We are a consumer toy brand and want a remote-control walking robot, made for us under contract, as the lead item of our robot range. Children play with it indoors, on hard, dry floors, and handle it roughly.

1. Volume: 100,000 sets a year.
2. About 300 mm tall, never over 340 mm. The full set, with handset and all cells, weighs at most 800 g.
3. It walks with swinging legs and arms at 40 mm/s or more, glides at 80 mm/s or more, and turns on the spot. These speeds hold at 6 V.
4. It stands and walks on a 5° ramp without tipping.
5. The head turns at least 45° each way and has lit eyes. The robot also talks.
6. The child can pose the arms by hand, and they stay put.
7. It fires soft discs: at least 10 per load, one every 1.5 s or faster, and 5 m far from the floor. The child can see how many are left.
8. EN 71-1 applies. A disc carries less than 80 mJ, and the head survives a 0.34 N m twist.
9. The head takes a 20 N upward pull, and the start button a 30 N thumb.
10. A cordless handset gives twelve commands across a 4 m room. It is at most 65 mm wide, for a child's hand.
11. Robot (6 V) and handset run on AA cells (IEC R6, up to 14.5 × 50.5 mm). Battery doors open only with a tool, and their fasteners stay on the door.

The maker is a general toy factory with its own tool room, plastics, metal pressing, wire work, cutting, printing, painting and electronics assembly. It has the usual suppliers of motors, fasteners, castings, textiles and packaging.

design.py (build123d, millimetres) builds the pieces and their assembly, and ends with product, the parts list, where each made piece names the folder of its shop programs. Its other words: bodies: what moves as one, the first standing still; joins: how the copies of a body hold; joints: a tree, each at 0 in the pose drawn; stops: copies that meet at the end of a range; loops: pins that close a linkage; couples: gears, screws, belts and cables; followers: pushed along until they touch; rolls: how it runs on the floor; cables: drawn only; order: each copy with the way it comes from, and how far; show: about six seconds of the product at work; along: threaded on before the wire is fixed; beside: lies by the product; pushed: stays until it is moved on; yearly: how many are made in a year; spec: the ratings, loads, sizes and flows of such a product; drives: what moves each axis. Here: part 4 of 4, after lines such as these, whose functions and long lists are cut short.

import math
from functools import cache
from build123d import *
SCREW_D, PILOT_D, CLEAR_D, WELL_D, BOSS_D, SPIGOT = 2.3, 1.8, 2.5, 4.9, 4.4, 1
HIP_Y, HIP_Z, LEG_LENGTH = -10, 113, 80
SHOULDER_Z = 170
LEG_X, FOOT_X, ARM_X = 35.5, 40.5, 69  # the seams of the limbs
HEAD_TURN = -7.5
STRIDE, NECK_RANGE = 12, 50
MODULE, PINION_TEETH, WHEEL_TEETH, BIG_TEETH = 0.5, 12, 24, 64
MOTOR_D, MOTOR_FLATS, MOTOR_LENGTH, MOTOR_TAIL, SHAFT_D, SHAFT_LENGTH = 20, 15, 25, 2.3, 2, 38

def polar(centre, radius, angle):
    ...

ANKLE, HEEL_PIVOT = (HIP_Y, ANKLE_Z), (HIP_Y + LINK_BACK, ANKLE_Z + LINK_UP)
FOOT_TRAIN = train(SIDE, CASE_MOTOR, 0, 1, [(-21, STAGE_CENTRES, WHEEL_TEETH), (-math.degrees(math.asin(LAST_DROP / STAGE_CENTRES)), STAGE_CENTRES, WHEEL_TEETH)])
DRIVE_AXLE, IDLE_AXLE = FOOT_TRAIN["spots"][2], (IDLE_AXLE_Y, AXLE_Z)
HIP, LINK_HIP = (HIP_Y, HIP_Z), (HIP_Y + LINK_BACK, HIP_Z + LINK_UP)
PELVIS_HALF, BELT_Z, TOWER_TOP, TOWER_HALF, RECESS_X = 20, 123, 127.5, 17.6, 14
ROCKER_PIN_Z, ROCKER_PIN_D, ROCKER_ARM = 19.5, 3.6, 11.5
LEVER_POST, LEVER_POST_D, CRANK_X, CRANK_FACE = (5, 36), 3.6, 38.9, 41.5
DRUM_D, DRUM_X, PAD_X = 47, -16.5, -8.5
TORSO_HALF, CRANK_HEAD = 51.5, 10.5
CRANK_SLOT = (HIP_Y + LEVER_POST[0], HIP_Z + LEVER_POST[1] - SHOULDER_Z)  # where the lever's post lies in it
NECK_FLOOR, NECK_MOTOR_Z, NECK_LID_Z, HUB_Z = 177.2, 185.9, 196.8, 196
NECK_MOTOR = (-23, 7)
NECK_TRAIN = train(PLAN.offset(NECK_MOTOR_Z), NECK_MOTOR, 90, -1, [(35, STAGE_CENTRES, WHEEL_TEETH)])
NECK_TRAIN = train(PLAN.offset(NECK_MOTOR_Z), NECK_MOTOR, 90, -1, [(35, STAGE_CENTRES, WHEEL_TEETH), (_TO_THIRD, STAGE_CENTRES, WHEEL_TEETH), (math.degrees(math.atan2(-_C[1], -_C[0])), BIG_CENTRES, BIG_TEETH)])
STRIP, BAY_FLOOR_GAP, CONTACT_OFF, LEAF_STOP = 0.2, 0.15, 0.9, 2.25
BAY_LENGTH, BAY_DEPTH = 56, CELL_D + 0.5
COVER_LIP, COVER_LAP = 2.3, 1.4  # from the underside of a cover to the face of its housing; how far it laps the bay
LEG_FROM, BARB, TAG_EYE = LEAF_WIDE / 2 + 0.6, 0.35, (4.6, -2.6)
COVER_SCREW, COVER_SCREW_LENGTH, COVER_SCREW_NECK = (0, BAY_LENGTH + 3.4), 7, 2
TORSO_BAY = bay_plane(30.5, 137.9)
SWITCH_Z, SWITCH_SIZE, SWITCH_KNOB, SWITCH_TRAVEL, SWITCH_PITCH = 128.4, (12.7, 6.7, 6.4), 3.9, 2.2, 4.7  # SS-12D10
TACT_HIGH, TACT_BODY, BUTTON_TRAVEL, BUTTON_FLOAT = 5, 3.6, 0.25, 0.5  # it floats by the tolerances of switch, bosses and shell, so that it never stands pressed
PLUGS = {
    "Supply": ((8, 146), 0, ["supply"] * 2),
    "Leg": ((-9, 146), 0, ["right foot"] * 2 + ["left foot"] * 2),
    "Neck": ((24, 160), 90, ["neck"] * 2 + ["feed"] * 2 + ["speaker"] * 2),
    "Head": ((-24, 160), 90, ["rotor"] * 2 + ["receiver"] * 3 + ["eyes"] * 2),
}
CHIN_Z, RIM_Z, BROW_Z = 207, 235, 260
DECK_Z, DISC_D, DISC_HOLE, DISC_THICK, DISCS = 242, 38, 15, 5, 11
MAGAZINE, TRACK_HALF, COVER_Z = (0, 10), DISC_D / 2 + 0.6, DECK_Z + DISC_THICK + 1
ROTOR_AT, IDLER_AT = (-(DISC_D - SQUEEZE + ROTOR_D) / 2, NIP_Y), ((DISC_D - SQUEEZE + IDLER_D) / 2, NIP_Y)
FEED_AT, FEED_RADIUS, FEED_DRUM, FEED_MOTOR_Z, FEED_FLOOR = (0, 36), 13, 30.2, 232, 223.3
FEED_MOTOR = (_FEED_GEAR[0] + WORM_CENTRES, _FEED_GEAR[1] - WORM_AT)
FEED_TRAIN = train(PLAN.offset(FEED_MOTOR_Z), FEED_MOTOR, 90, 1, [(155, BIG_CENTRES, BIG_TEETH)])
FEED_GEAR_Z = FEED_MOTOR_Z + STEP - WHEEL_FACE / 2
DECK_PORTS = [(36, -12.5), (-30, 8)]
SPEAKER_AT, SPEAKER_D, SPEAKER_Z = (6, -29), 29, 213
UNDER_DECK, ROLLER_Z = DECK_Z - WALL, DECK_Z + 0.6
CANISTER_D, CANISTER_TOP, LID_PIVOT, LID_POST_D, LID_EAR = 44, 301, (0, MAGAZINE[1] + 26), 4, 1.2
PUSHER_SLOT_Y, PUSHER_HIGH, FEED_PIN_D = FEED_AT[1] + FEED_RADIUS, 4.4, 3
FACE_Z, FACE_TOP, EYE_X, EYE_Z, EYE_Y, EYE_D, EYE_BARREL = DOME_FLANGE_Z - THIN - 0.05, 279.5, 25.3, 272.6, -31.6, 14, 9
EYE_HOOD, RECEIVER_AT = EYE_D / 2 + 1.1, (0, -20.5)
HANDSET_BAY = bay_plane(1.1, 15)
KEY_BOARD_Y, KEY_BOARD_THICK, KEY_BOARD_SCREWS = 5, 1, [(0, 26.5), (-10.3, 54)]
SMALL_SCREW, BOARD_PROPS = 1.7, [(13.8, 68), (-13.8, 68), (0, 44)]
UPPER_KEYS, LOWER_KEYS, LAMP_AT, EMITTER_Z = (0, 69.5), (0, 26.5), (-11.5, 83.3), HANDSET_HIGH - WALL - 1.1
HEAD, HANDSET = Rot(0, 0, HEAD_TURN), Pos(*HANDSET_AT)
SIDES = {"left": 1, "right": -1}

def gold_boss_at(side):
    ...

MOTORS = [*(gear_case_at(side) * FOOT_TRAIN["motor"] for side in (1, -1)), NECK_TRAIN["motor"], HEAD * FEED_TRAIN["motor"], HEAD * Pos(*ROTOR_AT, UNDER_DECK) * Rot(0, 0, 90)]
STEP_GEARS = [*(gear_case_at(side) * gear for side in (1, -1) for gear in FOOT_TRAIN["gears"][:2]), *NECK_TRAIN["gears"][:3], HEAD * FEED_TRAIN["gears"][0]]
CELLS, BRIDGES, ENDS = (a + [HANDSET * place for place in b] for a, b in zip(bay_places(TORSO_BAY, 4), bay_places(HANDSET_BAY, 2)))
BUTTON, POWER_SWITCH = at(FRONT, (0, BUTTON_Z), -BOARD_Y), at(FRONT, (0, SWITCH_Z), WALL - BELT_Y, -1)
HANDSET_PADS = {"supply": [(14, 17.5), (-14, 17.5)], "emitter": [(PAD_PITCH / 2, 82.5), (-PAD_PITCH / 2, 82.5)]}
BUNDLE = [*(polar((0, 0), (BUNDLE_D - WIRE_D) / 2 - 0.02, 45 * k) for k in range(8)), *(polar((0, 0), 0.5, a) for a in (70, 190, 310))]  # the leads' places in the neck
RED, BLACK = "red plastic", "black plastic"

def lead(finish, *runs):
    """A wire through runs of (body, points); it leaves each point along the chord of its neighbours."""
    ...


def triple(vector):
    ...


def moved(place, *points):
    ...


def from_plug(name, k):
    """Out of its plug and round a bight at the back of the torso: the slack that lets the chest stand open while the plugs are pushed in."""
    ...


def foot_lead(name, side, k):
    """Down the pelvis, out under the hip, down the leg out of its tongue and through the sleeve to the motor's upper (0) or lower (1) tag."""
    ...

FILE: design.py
def head_lead(finish, name, k, place, *points):
    """Up the hollow journal, at its place in the bundle, and on through points of the head."""
    bight, (x, y) = from_plug(name, k), BUNDLE[place]
    loop = [(bight[-1][0] / 3 + x, 3 + 2 * y, bight[-1][2] / 2 + 84), (x, y, 175)]  # slack for the neck's twist
    return lead(finish, ("torso", bight + loop), ("head", moved(HEAD, (x, y, HUB_Z - 3), (x, y, HUB_Z + 1), (x, y, HUB_Z + 5), (1.8 * x, 1.8 * y, CHIN_Z + 1), *points)))


def wiring():
    tag, leads = MOTOR_LENGTH + 1.1, []
    (left_x, left_y), (right_x, right_y) = DECK_PORTS
    for k, (finish, way) in enumerate(((RED, 1), (BLACK, -1))):
        leads += [foot_lead(name, side, k) for name, side in SIDES.items()]
        x, y = NECK_MOTOR[0] - 7.5 * way, NECK_MOTOR[1] - tag
        leads.append(lead(finish, ("torso", [*from_plug("neck", k), (2, -8, 156 + k), (x + 5, y + 2, 169 + k), (x, y, NECK_FLOOR - 1), (x, y, NECK_MOTOR_Z - 0.3)])))
        x, y = FEED_MOTOR[0] + 7.5 * way, FEED_MOTOR[1] - tag
        leads.append(head_lead(finish, "feed", k, 1 - k, (11, -k, 214), (x - 3, y, 217), (x, y, FEED_FLOOR - 1), (x, y, FEED_MOTOR_Z - 0.3)))
        x, y = ROTOR_AT[0], ROTOR_AT[1] + 7.5 * way
        leads.append(head_lead(finish, "rotor", k, 4 + k, (-11, -5 - 2 * k, 213), (x + 11, y + 2, UNDER_DECK - tag - 0.5), (x + 0.3, y, UNDER_DECK - tag)))
        x, y = SPEAKER_AT[0] + 4 * way, SPEAKER_AT[1] + 10.5
        leads.append(head_lead(finish, "speaker", k, (10, 6)[k], (x * 0.6, -6, 217), (x, y + 5, 219.5), (x, y, SPEAKER_Z + 2.9)))
    pin_y = EYE_Y + 11.2
    leads.append(head_lead("yellow plastic", "eyes", 0, 7, (12, -7, 213), (29, left_y, 222), (left_x, left_y, 236), (left_x, left_y, 250), (31, -13, 266), (EYE_X + 1.25, -16, 271.6), (EYE_X + 1.25, pin_y, EYE_Z)))
    leads.append(lead("yellow plastic", ("head", moved(HEAD, (EYE_X - 1.25, pin_y, EYE_Z), (EYE_X - 4, -16, 272), (0, -14.5, 270), (4 - EYE_X, -16, 272), (1.25 - EYE_X, pin_y, EYE_Z)))))
    through_port = lambda u, v: [(-11 + u, 3 + v, 214), (right_x + 5 + u, right_y + v, 224), (right_x + u, right_y + v, 237), (right_x + u, right_y + v, 252)]
    leads.append(head_lead("white plastic", "eyes", 1, 9, *through_port(-0.6, -0.6), (-29, -7, 267), (-EYE_X - 1.25, -16, 272), (-EYE_X - 1.25, pin_y, EYE_Z)))
    for k, (finish, port) in enumerate((("blue plastic", (0.6, -0.6)), (BLACK, (-0.6, 0.6)), (RED, (0.6, 0.6)))):
        x, y = RECEIVER_AT[0] + 2.3 * (k - 1), RECEIVER_AT[1]
        leads.append(head_lead(finish, "receiver", k, (8, 3, 2)[k], *through_port(*port), (-23, -9, 263 + k), (x - 7, y + 1.5, 267 - k), (x, y, 271.5), (x, y, FACE_TOP - 3.6)))
    plus, minus = (moved(place, (*TAG_EYE, STRIP))[0] for place in ENDS[:2])
    outer, middle = moved(POWER_SWITCH, *[(x, -0.5, -SWITCH_SIZE[2] - 5) for x in (SWITCH_PITCH, 0)])
    leads.append(lead(RED, ("torso", [plus, plus + (0, -1, 2), (21, 23, 140), (8, 18, 134.5), outer])))
    leads.append(lead(RED, ("torso", [middle, (0, 19, 133), (2, 24, 140), *from_plug("supply", 0)[::-1]])))
    leads.append(lead(BLACK, ("torso", [minus, minus + (0, -1, 2), (-12, 25, 140), (0, 27, 140), *from_plug("supply", 1)[::-1]])))
    board = KEY_BOARD_THICK - KEY_BOARD_Y
    for finish, place, (x, z), (u, v), way in zip((RED, BLACK), ENDS[2:], HANDSET_PADS["supply"], HANDSET_PADS["emitter"], (1, -1)):
        eye, end = moved(place, (*TAG_EYE, STRIP))[0], moved(HANDSET, (x, board, z))[0]
        leads.append(lead(finish, ("torso", [eye, (eye + end) / 2 + (0, 0.8, 3), end])))
        leads.append(lead(finish, ("torso", moved(HANDSET, (1.25 * way, 0, EMITTER_Z - 3.6), (1.5 * way, -0.8, v + 2.6), (u, board, v)))))
    return leads


# ---------------------------------------------------------------- the product


def copies(name, *numbers):
    return [f"{name}-{n}" for n in numbers or (1,)]


def run(name, first, last):
    return copies(name, *range(first, last + 1))


def made(name, material, finish, **more):
    return {name: {"folder": name.lower().replace(" ", "_"), "material": material, "finish": finish, **more}}


def bought(what, *names, **more):
    return {name: {"bought": what, **more} for name in names}


def steel(what, grams, *names, **more):
    return bought(what, *names, finish="zinc steel", material="steel", grams=grams, **more)


def tapping(what, d, pitch, length, grams, *names, neck=0):
    return steel(what, grams, *names, threads=[{"male": True, "d": d, "pitch": -pitch, "from": [0, 0, -neck], "to": [0, 0, -length]}])


def hinge(name, on, moves, at, axis, **more):
    return {"name": name, "type": "hinge", "on": on, "moves": moves, "at": triple(at), "axis": triple(axis), **more}


def slide(name, on, moves, at, axis, **more):
    return {**hinge(name, on, moves, at, axis, **more), "type": "slide"}


def gear_pair(follows, drive, ratio, *between):
    return {"follows": follows, "drive": drive, "ratio": ratio, "between": list(between)}


def put(what, way=None, travel=15, **more):
    return {"put": [what] if isinstance(what, str) else what, **({"from": triple(way), "travel": travel} if way else {}), **more}


def group(name, *steps):
    return {"group": name, "steps": list(steps)}


def motor_group(name, n):
    return group(name, put([f"Motor-{n}", f"Motor shaft-{n}"]), put(f"Worm-{n}", Plane(MOTORS[n - 1]).z_dir))


def cover_step(name, bay, place=Location()):
    """The cover's tongue is hooked in, and the cover swung shut."""
    return put(name, (0, *polar((0, 0), 1, 90 - COVER_SWING)), 30, turn={"at": triple(moved(place * bay.location, (0, -COVER_LAP, BAY_DEPTH + 1))[0]), "axis": [-1, 0, 0], "angle": COVER_SWING})


def arm_step(name, side):
    """The crank's slot is hung on the lever's post, and the arm swung back into its fork."""
    return put(name, path=[[4 * side, 0, 0], [0, -110, 0]], turn={"at": [0, CRANK_SLOT[0] + 1, SHOULDER_Z + CRANK_SLOT[1]], "axis": [1, 0, 0], "angle": 45})


X, UP, DOWN, BACK, FORE = Vector(1, 0, 0), (0, 0, 1), (0, 0, -1), (0, 1, 0), (0, -1, 0)
HEAD_ACROSS, HEAD_FORE = moved(HEAD, X, FORE)
SILVER, ACETAL, CLEAR_BLUE = "#b9bcc0 paint", "acetal (POM)", "#19a7d6 clear"
STAGE, BIG_STAGE = -WHEEL_TEETH / PINION_TEETH, -BIG_TEETH / PINION_TEETH
ARM_RANGE, COVER_SWING, SHOT = [-140, 118], 20, 110
ROCKER_RATIO = round(math.degrees(math.asin(ROCKER_PIN_Z * math.sin(math.radians(STRIDE)) / ROCKER_ARM)) / STRIDE, 2)
TORSO_CONTACTS, HANDSET_CONTACTS = [*run("Bridge contact", 1, 3), *copies("End contact", 1, 2)], ["Bridge contact-4", *copies("End contact", 3, 4)]
GEAR_MOTOR = "brushed DC motor, 130 size, knurled shaft, 6 V 9100 rpm, stall 3.2 mN m at 0.6 A"
LAUNCH_MOTOR = GEAR_MOTOR  # a faster one could shoot a disc too hard

pieces = {}
for name in ["Torso rear", "Torso front", "Belly plate", "Battery cover", "Head bowl", "Head ring", "Face carrier", "Left pelvis", "Right pelvis", "Rear link", "Handset front", "Handset rear", "Handset cover",
             *(f"{hand} {limb} {half}" for hand in ("Left", "Right") for limb in ("arm", "leg", "foot") for half in ("outer", "inner"))]:
    pieces |= made(name, "ABS", SILVER)
for name in ["Worm", "Step gear", "Axle gear", "Neck gear", "Neck journal", "Feed crank", "Pusher", "Rotor", "Idler"]:
    pieces |= made(name, ACETAL, "#f0eee6 plastic")
for name in ["Rocker", "Left hip lever", "Right hip lever", "Shoulder crank"]:
    pieces |= made(name, ACETAL, "#8d9094 plastic")
for name in ["Gear case", "Gear lid", "Neck case", "Neck lid", "Feed case", "Deck"]:
    pieces |= made(name, "ABS", "#1c1c1e plastic")
for hand in ("Left", "Right"):
    pieces |= made(f"{hand} side strip", "SAN", "#b3101c plastic") | made(f"{hand} ornament", "SAN", "#e09a12 plastic")
pieces |= {
    **made("Dome", "ABS", CLEAR_BLUE), **made("Canister lid", "ABS", CLEAR_BLUE),  # the clear grade, MABS
    **made("Canister", "SAN", CLEAR_BLUE), **made("Eye lens", "SAN", "#4a1434 plastic"), **made("Antenna stem", "PP", "#d81420 plastic"), **made("Antenna ball half", "ABS", "#d81420 plastic"),
    **made("Wheel", "PP", "black plastic"), **made("Idle wheel", "PP", "black plastic"), **made("Start button", "ABS", "#e81c1c plastic"), **made("Gold boss", "ABS", "#c9a03c paint"), **made("Grip", "ABS", "#0a55d8 plastic"),
    **made("Tyre", "TPE", "black rubber"), **made("Disc", "foam", "#2f9e4a plastic"),
    **made("Key mat", "silicone", "#dcdde0 rubber"),
    **made("Main board", "FR4", "green plastic"), **made("Key board", "FR4", "green plastic"),
    **made("Bridge contact", "spring steel", "nickel", flexible=True), **made("End contact", "spring steel", "nickel", flexible=True),
    **made("Clutch spring", "spring steel", "steel"), **made("Shoulder spring", "spring steel", "steel"),
    **bought("TAPPING 2.3x8", *(f"{n} screw" for n in ("Torso", "Waist", "Neck case", "Journal", "Deck", "Face", "Head", "Pelvis", "Leg", "Hip", "Foot", "Arm", "Handset"))),
    **bought("TAPPING 2.3x6", *(f"{n} screw" for n in ("Belly", "Board", "Neck mount", "Antenna", "Feed case", "Canister", "Gear case"))),
    **tapping("tapping screw 2.3 x 8, washer head 8", SCREW_D, 0.8, 8, 0.6, "Link screw", "Crank screw", "Lid screw"),
    **tapping("tapping screw 2.3 x 10, washer head 10", SCREW_D, 0.8, 10, 0.75, "Lever screw", "Shoulder screw"),
    **tapping("captive tapping screw 2.3 x 7, pan head, necked", SCREW_D, 0.8, COVER_SCREW_LENGTH, 0.3, "Cover screw", neck=COVER_SCREW_NECK),
    **tapping("tapping screw 1.7 x 4.5, pan head", SMALL_SCREW, 0.6, 4.5, 0.12, "Key board screw"),
    **bought("ISO2338 2x18", "Neck gear pin"), **bought("ISO2338 2x16", "Feed gear pin"), **bought("ISO2338 2x14", "Foot gear pin"), **bought("ISO2338 2x12", "Idler pin"),
    **bought("ISO2338 3x24", "Ankle pin"), **bought("ISO2338 3x12", "Heel pin"),
    **steel("toy axle 2 x 30, two straight knurls", 0.75, "Left drive axle", "Right drive axle"), **steel("toy axle 2 x 20, straight knurl", 0.5, "Idle axle"),
    **steel("wave washer 4.3 x 7, 5 N", 0.05, "Lid washer"),
    **bought("CELL AA", "Cell", grams=23),
    **steel(GEAR_MOTOR, 15, "Motor"), **steel(GEAR_MOTOR, 0.8, "Motor shaft"), **steel(LAUNCH_MOTOR, 15, "Launch motor"), **steel(LAUNCH_MOTOR, 0.8, "Launch motor shaft"),
    **bought("cable tie 2.5 x 60, cut short", "Cable tie", finish="white plastic", material="PA6", grams=0.1),
    **bought("silicone sleeve 1.6 x 3 x 4", "Lead sleeve", finish="black rubber", material="silicone", grams=0.03),
    **bought("tact switch 6 x 6 x 5, 1.6 N", "Start switch", "Start switch plunger", finish="black plastic", material="PA6", grams=0.15),
    **bought("slide switch SS-12D10, 2 A", "Power switch", "Power switch knob", finish="black plastic", material="PA6", grams=0.7),
    **bought("toy voice and motion controller, chip-on-board module, 3.3 V", "Controller module", finish="green plastic", material="FR4", grams=0.4),
    **bought("speaker 29 mm, 8 ohm 0.25 W", "Speaker", finish="black plastic", material="ABS", grams=4),
    **bought("infrared receiver 38 kHz, 3.3 V", "Receiver", finish="black plastic", material="epoxy", grams=0.4),
    **bought("red LED 5 mm, 20 mA", "Eye LED", finish="#e01818 plastic", material="epoxy", grams=0.3),
    **bought("red LED 3 mm, 10 mA", "Status LED", finish="#5a1418 plastic", material="epoxy", grams=0.15),
    **bought("infrared LED 5 mm, 940 nm 50 mA", "Infrared LED", finish="clear", material="epoxy", grams=0.3),
}
for name, (_, _, leads) in PLUGS.items():
    for half, what, grams in (("socket", f"JST B{len(leads)}B-PH-K socket, 2 A", 0.055), ("plug", f"JST PHR-{len(leads)} plug with crimp contacts, 2 A", 0.04)):
        pieces |= bought(what, f"{name} {half}", finish="white plastic", material="PA6", grams=round(grams * len(leads), 2))

bodies = {
    "torso": ["Torso rear-1", "Torso front-1"],
    "head": [
        "Head bowl-1", "Neck journal-1", "Clutch spring-1", "Neck gear-1", *copies("Journal screw", 1, 2), "Cable tie-1", "Speaker-1", "Deck-1", *run("Deck screw", 1, 4), "Feed case-1", *run("Feed case screw", 1, 3),
        *copies("Feed gear pin", 1, 2), "Motor-4", "Launch motor-1", "Idler pin-1", "Canister-1", *run("Canister screw", 1, 4), "Face carrier-1", *copies("Face screw", 1, 2),
        *copies("Eye lens", 1, 2), *copies("Eye LED", 1, 2), "Receiver-1", "Dome-1", "Lid washer-1", "Lid screw-1", "Head ring-1", *run("Head screw", 1, 4),
        *copies("Antenna stem", 1, 2), *copies("Antenna screw", 1, 2), *run("Antenna ball half", 1, 4),
    ],
    "neck motor": ["Motor shaft-3", "Worm-3"], "neck gear 1": ["Step gear-5"], "neck gear 2": ["Step gear-6"], "neck gear 3": ["Step gear-7"],
    "feed motor": ["Motor shaft-4", "Worm-4"], "feed gear": ["Step gear-8"], "feed crank": ["Feed crank-1"], "pusher": ["Pusher-1"],
    "rotor": ["Launch motor shaft-1", "Rotor-1"], "idler": ["Idler-1"], "disc": ["Disc-1"], "stack": run("Disc", 2, DISCS), "lid": ["Canister lid-1"],
    "rocker": ["Rocker-1"], "button": ["Start button-1"], "plunger": ["Start switch plunger-1"], "knob": ["Power switch knob-1"],
}
in_head = lambda spot, z: moved(HEAD, (*spot, z))[0]
joints = [
    hinge("neck", "torso", "head", (0, 0, HUB_Z - 10), UP, range=[-NECK_RANGE - HEAD_TURN, NECK_RANGE - HEAD_TURN]),
    hinge("neck motor", "torso", "neck motor", MOTORS[2].position, Plane(MOTORS[2]).z_dir),
    *[hinge(f"neck gear {k}", "torso", f"neck gear {k}", STEP_GEARS[k + 3].position, UP) for k in (1, 2, 3)],
    hinge("feed", "head", "feed crank", in_head(FEED_AT, FEED_GEAR_Z), UP),
    hinge("feed gear", "head", "feed gear", STEP_GEARS[7].position, UP),
    hinge("feed motor", "head", "feed motor", MOTORS[3].position, Plane(MOTORS[3]).z_dir),
    slide("pusher", "head", "pusher", in_head((0, PUSHER_SLOT_Y), DECK_Z + 2), HEAD_FORE, range=[0, 2 * FEED_RADIUS]),
    hinge("rotor", "head", "rotor", MOTORS[4].position, DOWN),  # clockwise from above, so that its rim runs toward the mouth
    hinge("idler", "head", "idler", in_head(IDLER_AT, DECK_Z + 2), UP),  # the passing disc turns it
    slide("shot", "head", "disc", in_head(MAGAZINE, DECK_Z + 2), HEAD_FORE, range=[0, SHOT], comes_out=True),
    slide("stack", "head", "stack", in_head(MAGAZINE, DECK_Z + DISC_THICK), UP, range=[0, 60], comes_out=True, lifts_off=True, after={"lid": 120}),
    hinge("lid", "head", "lid", in_head(LID_PIVOT, CANISTER_TOP), UP, holds_by=["Dome-1", "Canister lid-1"]),  # it turns all round
    hinge("rocker", "torso", "rocker", (0, HIP_Y, TOWER_TOP), UP),
    slide("start", "torso", "button", BUTTON.position, BACK, range=[-BUTTON_FLOAT, BUTTON_TRAVEL]),
    slide("start switch", "torso", "plunger", BUTTON.position, BACK, range=[0, BUTTON_TRAVEL]),
    slide("power", "torso", "knob", POWER_SWITCH.position, X, range=[-SWITCH_TRAVEL, 0], holds_by=["Power switch-1", "Power switch knob-1"]),
]
couples = [
    # A pin in each fork of the rocker swings one leg back as the other goes forward; the ratio is a mean, and varies by 5 % over the stride
    gear_pair("rocker", "left hip", -ROCKER_RATIO, "Rocker-1", "Left hip lever-1"), gear_pair("right hip", "rocker", 1 / ROCKER_RATIO, "Right hip lever-1", "Rocker-1"),
    gear_pair("neck gear 3", "neck", BIG_STAGE, "Step gear-7", "Neck gear-1"), gear_pair("neck gear 2", "neck gear 3", STAGE, "Step gear-6", "Step gear-7"),
    gear_pair("neck gear 1", "neck gear 2", STAGE, "Step gear-5", "Step gear-6"), gear_pair("neck motor", "neck gear 1", NECK_TRAIN["worm ratio"], "Worm-3", "Step gear-5"),
    gear_pair("feed gear", "feed", BIG_STAGE, "Step gear-8", "Feed crank-1"), gear_pair("feed motor", "feed gear", FEED_TRAIN["worm ratio"], "Worm-4", "Step gear-8"),
]
loops = [{"type": "slot", "between": ["pusher", "feed crank"], "at": triple(in_head((0, PUSHER_SLOT_Y), DECK_Z + 1.5)), "axis": UP, "along": triple(HEAD_ACROSS)}]
stops = [{"joint": "neck", "at": end - HEAD_TURN, "between": ["Neck journal-1", "Neck case-1"]} for end in (-NECK_RANGE, NECK_RANGE)]
# Rated: a quarter of the motor's stall torque at most, and the speed at that load. A worm passes on 40 % of the power, a spur stage 90 %.
drives = [
    {"joint": "neck", "by": ["Motor-3", "Motor shaft-3"], "rated": 0.07, "peak": 0.09, "speed": 90},  # 512:1; the clutch slips at the peak
    {"joint": "feed", "by": ["Motor-4", "Motor shaft-4"], "rated": 0.035, "peak": 0.14, "speed": 320},  # 128:1, a disc every 1.1 s
    {"joint": "rotor", "by": ["Launch motor-1", "Launch motor shaft-1"], "rated": 0.00064, "peak": 0.003, "speed": 43680},
]
joins = [
    *[[f"Worm-{n}", f"Motor shaft-{n}", "press"] for n in (1, 2, 3, 4)], *[[f"Tyre-{n}", f"Wheel-{n}", "press"] for n in (1, 2)],
    *[[f"Disc-{n + 1}", f"Disc-{n}", "rests"] for n in range(2, DISCS)],
    ["Rotor-1", "Launch motor shaft-1", "press"],
    ["Speaker-1", "Head bowl-1", "glue"], ["Receiver-1", "Face carrier-1", "glue"], ["Power switch-1", "Torso rear-1", "glue"],
    ["Start switch-1", "Main board-1", "solder"], ["Controller module-1", "Main board-1", "solder"], ["Status LED-1", "Key board-1", "solder"],
    *[[f"Antenna ball half-{n}", f"Antenna ball half-{n + 1}", "glue"] for n in (1, 3)],
    *[[f"{name} socket-1", "Main board-1", "solder"] for name in PLUGS], *[[f"{name} plug-1", f"{name} socket-1", "press"] for name in PLUGS],
    *[[contact, "Torso rear-1", "press"] for contact in TORSO_CONTACTS], *[[contact, "Handset rear-1", "press"] for contact in HANDSET_CONTACTS],
]
order = []

for n, (name, side) in enumerate(SIDES.items(), 1):
    hand, out, first, second = name.title(), X * side, 2 * n - 1, 2 * n
    leg_screws, foot_screws, arm_screws = copies("Leg screw", first, second), run("Foot screw", 3 * n - 2, 3 * n), run("Arm screw", 5 * n - 4, 5 * n)
    axle = f"{hand} drive axle-1"
    leg_outer, leg_inner, foot_outer, foot_inner, arm_outer, arm_inner = (f"{hand} {limb} {half}-1" for limb in ("leg", "foot", "arm") for half in ("outer", "inner"))
    bodies |= {
        f"{name} leg": [f"{hand} hip lever-1", f"Lever screw-{n}", leg_outer, leg_inner, *leg_screws, f"Hip screw-{n}"],
        f"{name} link": [f"Rear link-{n}"],
        f"{name} foot": [foot_outer, foot_inner, *foot_screws, f"Ankle pin-{n}", f"Heel pin-{n}", f"Gear case-{n}", f"Gear lid-{n}", f"Motor-{n}",
                         *copies("Gear case screw", first, second), *copies("Foot gear pin", first, second), f"Lead sleeve-{n}"],
        f"{name} wheel": [axle, f"Axle gear-{n}", f"Wheel-{n}", f"Tyre-{n}"],
        f"{name} idle wheel": [f"Idle axle-{n}", f"Idle wheel-{n}"],
        f"{name} gear 1": [f"Step gear-{first}"], f"{name} gear 2": [f"Step gear-{second}"], f"{name} motor": [f"Motor shaft-{n}", f"Worm-{n}"],
        f"{name} crank": [f"Shoulder crank-{n}", f"Shoulder spring-{n}", f"Shoulder screw-{n}"],
        f"{name} arm": [arm_outer, arm_inner, *arm_screws, f"Gold boss-{n}"],
    }
    joints += [
        # The hip has no drive of its own: the foot's wheel pulls the leg along, and the rocker ties it to the other
        hinge(f"{name} hip", "torso", f"{name} leg", (side * 10, *HIP), X, range=[-STRIDE, STRIDE], holds_by="load"),
        hinge(f"{name} ankle", f"{name} leg", f"{name} foot", (side * LEG_X, *ANKLE), X),
        hinge(f"{name} link", "torso", f"{name} link", (side * 30, *LINK_HIP), X),
        hinge(f"{name} wheel", f"{name} foot", f"{name} wheel", (side * FOOT_X, *DRIVE_AXLE), X),
        hinge(f"{name} idle wheel", f"{name} foot", f"{name} idle wheel", (side * FOOT_X, *IDLE_AXLE), X),
        *[hinge(f"{name} gear {k}", f"{name} foot", f"{name} gear {k}", STEP_GEARS[first + k - 2].position, X) for k in (1, 2)],
        hinge(f"{name} motor", f"{name} foot", f"{name} motor", MOTORS[n - 1].position, Plane(MOTORS[n - 1]).z_dir),
        hinge(f"{name} shoulder", "torso", f"{name} crank", (side * (TORSO_HALF - 1), 0, SHOULDER_Z), X),
        hinge(f"{name} arm", f"{name} crank", f"{name} arm", (side * (ARM_X + DRUM_X), 0, SHOULDER_Z), X, range=ARM_RANGE, holds_by=[f"Shoulder crank-{n}", arm_inner]),
    ]
    loops += [
        {"between": [f"{name} link", f"{name} foot"], "at": [side * FOOT_X, *HEEL_PIVOT], "axis": triple(X)},
        {"type": "slot", "between": [f"{name} crank", f"{name} leg"], "at": [side * (CRANK_X + 1.5), CRANK_SLOT[0], SHOULDER_Z + CRANK_SLOT[1]], "axis": triple(X), "along": triple(Vector(0, *CRANK_SLOT).normalized())},
    ]
    stops += [{"joint": f"{name} hip", "at": end, "between": [f"{hand} hip lever-1", f"{hand} pelvis-1"]} for end in (-STRIDE, STRIDE)]
    couples += [
        gear_pair(f"{name} gear 2", f"{name} wheel", STAGE, f"Step gear-{second}", f"Axle gear-{n}"), gear_pair(f"{name} gear 1", f"{name} gear 2", STAGE, f"Step gear-{first}", f"Step gear-{second}"),
        gear_pair(f"{name} motor", f"{name} gear 1", FOOT_TRAIN["worm ratio"], f"Worm-{n}", f"Step gear-{first}"),
    ]
    drives.append({"joint": f"{name} wheel", "by": [f"Motor-{n}", f"Motor shaft-{n}"], "rated": 0.024, "peak": 0.095, "speed": 425})  # 96:1, 0.09 m/s; the tyre spins before the motor stalls
    joins += [
        [f"Axle gear-{n}", axle, "press"], [f"Wheel-{n}", axle, "press"], [f"Idle wheel-{n}", f"Idle axle-{n}", "press"],
        [f"Eye lens-{n}", "Face carrier-1", "glue"], [f"Eye LED-{n}", f"Eye lens-{n}", "glue"], [f"Gold boss-{n}", arm_outer, "glue"], [f"Grip-{n}", "Handset front-1", "glue"],
        [f"{hand} side strip-1", "Torso front-1", "glue"], [f"{hand} ornament-1", "Torso front-1", "glue"], [f"Lead sleeve-{n}", f"Gear case-{n}", "clamp"],
    ]
    order += [
        motor_group(f"{name} motor", n),
        group(f"{name} axle", put(axle), put(f"Axle gear-{n}", -out, 20)),
        group(f"{name} wheel", put(f"Wheel-{n}"), put(f"Tyre-{n}", out)),
        group(f"{name} idle wheel", put(f"Idle wheel-{n}"), put(f"Idle axle-{n}", out, 20)),
        group(f"{name} drive", put(f"Gear case-{n}"), put(copies("Foot gear pin", first, second), X), put(f"Step gear-{first}", X), put(f"@{name} motor", X, 20), put(f"Step gear-{second}", X),
              put(f"@{name} axle", X, 35), put(f"Lead sleeve-{n}", X), put(f"Gear lid-{n}", X, 30), put(copies("Gear case screw", first, second), X), put(f"@{name} wheel", out, 20)),
        # The motor's leads are laid in the leg's inner half, and the outer half closes over them.
        group(f"{name} limb", put(foot_inner), put(f"@{name} drive", out, 35), put(f"@{name} idle wheel", out, 20), put([f"Ankle pin-{n}", f"Heel pin-{n}"], out, 30), put(leg_inner, out, 45),
              put(leg_outer, out, 30), put(leg_screws, -out, 45), put(f"Rear link-{n}", out, 35), put(foot_outer, out, 30), put(foot_screws, -out, 40)),
        group(f"{name} hip", put(f"{hand} pelvis-1"), put(f"{hand} hip lever-1", out, 40), put(f"Lever screw-{n}", -out)),
        group(f"{name} arm", put(f"Shoulder crank-{n}"), put(arm_inner, out, 20), put(f"Shoulder spring-{n}", out, 20), put(f"Shoulder screw-{n}", out, 20),
              put(arm_outer, out), put(arm_screws, -out, 35), put(f"Gold boss-{n}", Plane(gold_boss_at(side)).z_dir, 20)),
        group(f"{name} eye", put(f"Eye lens-{n}"), put(f"Eye LED-{n}", -HEAD_FORE)),
        group(f"{name} antenna", put(f"Antenna stem-{n}"), put(f"Antenna ball half-{first}", -HEAD_FORE), put(f"Antenna ball half-{second}", HEAD_FORE)),
    ]

order += [
    motor_group("neck motor", 3), motor_group("feed motor", 4),
    group("feed drive", put("Feed case-1"), put(copies("Feed gear pin", 1, 2), UP, 20), put("Step gear-8", UP), put("@feed motor", UP, 20), put("Feed crank-1", UP)),
    group("face", put("Face carrier-1"), put("@left eye", HEAD_FORE, 35), put("@right eye", HEAD_FORE, 35), put("Receiver-1", UP)),
    group("launcher", put("Deck-1"), put("Idler pin-1", UP), put(["Launch motor-1", "Launch motor shaft-1"], DOWN, 30), put("Rotor-1", UP), put("Idler-1", UP), put("@feed drive", DOWN, 20), put(run("Feed case screw", 1, 3), UP),
          put("Pusher-1", UP), put("Canister-1", UP), put(run("Canister screw", 1, 4), UP), put("@face", UP, 60), put(copies("Face screw", 1, 2), DOWN)),
    group("dome", put("Dome-1"), put("Canister lid-1", UP), put("Lid washer-1", UP), put("Lid screw-1", UP)),
    group("ring", put("Head ring-1"), put("@left antenna", UP), put("@right antenna", UP), put(copies("Antenna screw", 1, 2), DOWN, 25)),
    group("head", put("Neck case-1"), put(run("Neck gear pin", 1, 3), UP, 20), put("Neck journal-1", UP, 25), put("Clutch spring-1", UP, 20), put("Step gear-5", UP), put("@neck motor", UP, 25),
          put("Step gear-6", UP), put("Step gear-7", UP), put("Neck gear-1", UP), put("Neck lid-1", UP), put(run("Neck case screw", 1, 3), UP), put("Head bowl-1", UP), put(copies("Journal screw", 1, 2), UP, 55),
          put("Cable tie-1", in_place="tied"), put("Speaker-1", UP, 35), put("@launcher", UP, 35), put(run("Deck screw", 1, 4), UP, 60), *[put(disc, UP, 60) for disc in run("Disc", 1, DISCS)], put("@dome", UP, 45), put("@ring", UP, 75), put(run("Head screw", 1, 4), DOWN, 20)),
    group("back", put("Torso rear-1"), put(["Power switch-1", "Power switch knob-1"], FORE, 40), put(TORSO_CONTACTS, BACK, 25), put("@head", FORE, 70), put(copies("Neck mount screw", 1, 2), FORE, 50)),
    group("main board", put("Main board-1"), put(["Start switch-1", "Start switch plunger-1"], FORE), put("Controller module-1", FORE), put([f"{name} socket-1" for name in PLUGS], BACK)),
    group("chest", put("Torso front-1"), put(["Left side strip-1", "Right side strip-1"], BACK, 40), put(["Left ornament-1", "Right ornament-1"], FORE), put("Start button-1", BACK, 55), put("@main board", BACK, 45),
          put(run("Board screw", 1, 3), BACK, 40), put("Belly plate-1", FORE, 20), put(copies("Belly screw", 1, 2), FORE, 25),
          put([f"{name} plug-1" for name in PLUGS], BACK)),  # with the chest standing open before the torso
    group("key board", put("Key board-1"), put("Status LED-1", FORE)),
    group("handset back", put("Handset rear-1"), put(HANDSET_CONTACTS, BACK, 25)),
    group("handset", put("Handset front-1"), put(copies("Grip", 1, 2), FORE), put("Key mat-1", BACK), put("@key board", BACK), put(copies("Key board screw", 1, 2), BACK), put("Infrared LED-1", BACK),
          put("@handset back", BACK), put(run("Handset screw", 1, 4), BACK, 30), put("Cell-5", BACK, 20), put("Cell-6", BACK, 20), cover_step("Handset cover-1", HANDSET_BAY, HANDSET), put("Cover screw-2", BACK)),
    # The feet's leads are led through the open halves of the pelvis, and lie in the notch of its seam when it is shut.
    group("legs", put("@right hip"), put("Rocker-1", X, 25), put("@left hip", X, 25), put(copies("Pelvis screw", 1, 2), X, 50), put("@left limb", X, 35), put("@right limb", -X, 35),
          *[put([f"Hip screw-{n}", f"Link screw-{n}"], X * side, 35) for n, side in enumerate(SIDES.values(), 1)]),
    # Each unit is screwed to the rear shell as it comes, and stays there when the chest is off.
    put("@back"), put("@legs", FORE, 130), put(copies("Waist screw", 1, 2), FORE, 60),
    *[step for n, (name, side) in enumerate(SIDES.items(), 1) for step in (arm_step(f"@{name} arm", side), put(f"Crank screw-{n}", FORE, 40))],
    put("@chest", FORE, 55), put(run("Torso screw", 1, 4), BACK, 80),
    *[put(cell, BACK, 40) for cell in run("Cell", 1, 4)], cover_step("Battery cover-1", TORSO_BAY), put("Cover screw-1", BACK, 40),
    put("@handset", X, 30),
]

product = {
    "name": "Infrared walking toy robot with disc launcher and handset",
    "yearly": 100000,
    "pieces": pieces, "bodies": bodies, "joins": joins, "joints": joints, "stops": stops, "loops": loops, "couples": couples, "drives": drives,
    "followers": [
        {"joint": "shot", "between": ["Disc-1", "Pusher-1"], "pushed": True},
        {"joint": "start switch", "between": ["Start switch plunger-1", "Start button-1"], "toward": -1},
    ],
    "rolls": {"along": FORE, "wheels": [[f"{name} {joint}", f"{piece}-{n}"] for n, name in enumerate(SIDES, 1) for joint, piece in (("wheel", "Tyre"), ("idle wheel", "Idle wheel"))]},
    "beside": ["Handset front-1", "Handset rear-1"],
    # Rail +6V: four AA cells, through the slide switch, a 1.5 A resettable fuse and a polarity guard; a geared motor takes 0.2 A, 0.6 A stalled.
    #   Each motor has a resettable fuse of its own, which opens on a stall: 0.25 A.
    #   Left and right foot motor: the two bridges of U4 (DRV8847), the leg plug, two leads down each leg.
    #   Neck and feed motor: the two bridges of U3, the neck plug; two leads through the floor of the neck case, two through the neck.
    #   Speaker, 0.17 A in pulses: Q4 and 27 ohm with a diode, the neck plug, two leads through the neck.
    #   Launch motor, 0.2 A, 0.6 A as it starts: MOSFET Q1 with a diode. Eye LEDs, in series: Q2. The head plug, two leads each through the neck.
    # Rail +3V3: regulator U2, 20 mA for the controller, the start switch and, behind 100 ohm and 10 uF, the infrared receiver (the head plug, three leads through the neck).
    # Handset rail +3V: two AA cells, through a 0.2 A resettable fuse and a polarity guard, 60 mA for the encoder, the status LED and the infrared LED.
    # The slide switch cuts all drives. There are no brakes or encoders: the worms hold, and the motors run on timed pulses.
    # The feed runs for as long as the key is held, and the rotor runs on for a second after it, so that no disc stays in the nip.
    # Leads are 28 AWG, soldered to their parts; their crimped ends pass the holes singly, and are then clicked into the plugs.
    "cables": wiring(),
    "order": order,
    "show": [
        {"light": True, "move": {"roll": 18, "left hip": -STRIDE}, "seconds": 0.6},
        {"move": {"roll": 52, "left hip": STRIDE}, "seconds": 0.9},
        {"move": {"roll": 86, "left hip": -STRIDE}, "seconds": 0.9},
        {"move": {"roll": 104, "left hip": 0, "neck": -40}, "seconds": 0.7},
        {"move": {"neck": 35, "rotor": 1440}, "seconds": 1},
        {"move": {"rotor": 3600, "feed": 180}, "seconds": 0.7, "steady": True},
        {"move": {"rotor": 5760, "feed": 360, "idler": -720, "shot": SHOT}, "seconds": 0.7, "steady": True},
        {"move": {"neck": 0, "roll": 60}, "seconds": 0.8},
    ],
    "spec": {"grams": 606, "volts": 6, "size": [None, None, 300],
             "loads": [{"on": "Start button-1", "newtons": 30, "way": BACK}, {"on": "Head ring-1", "newtons": 20, "way": UP}, {"joint": "neck", "newton_metres": 0.34}]},
}
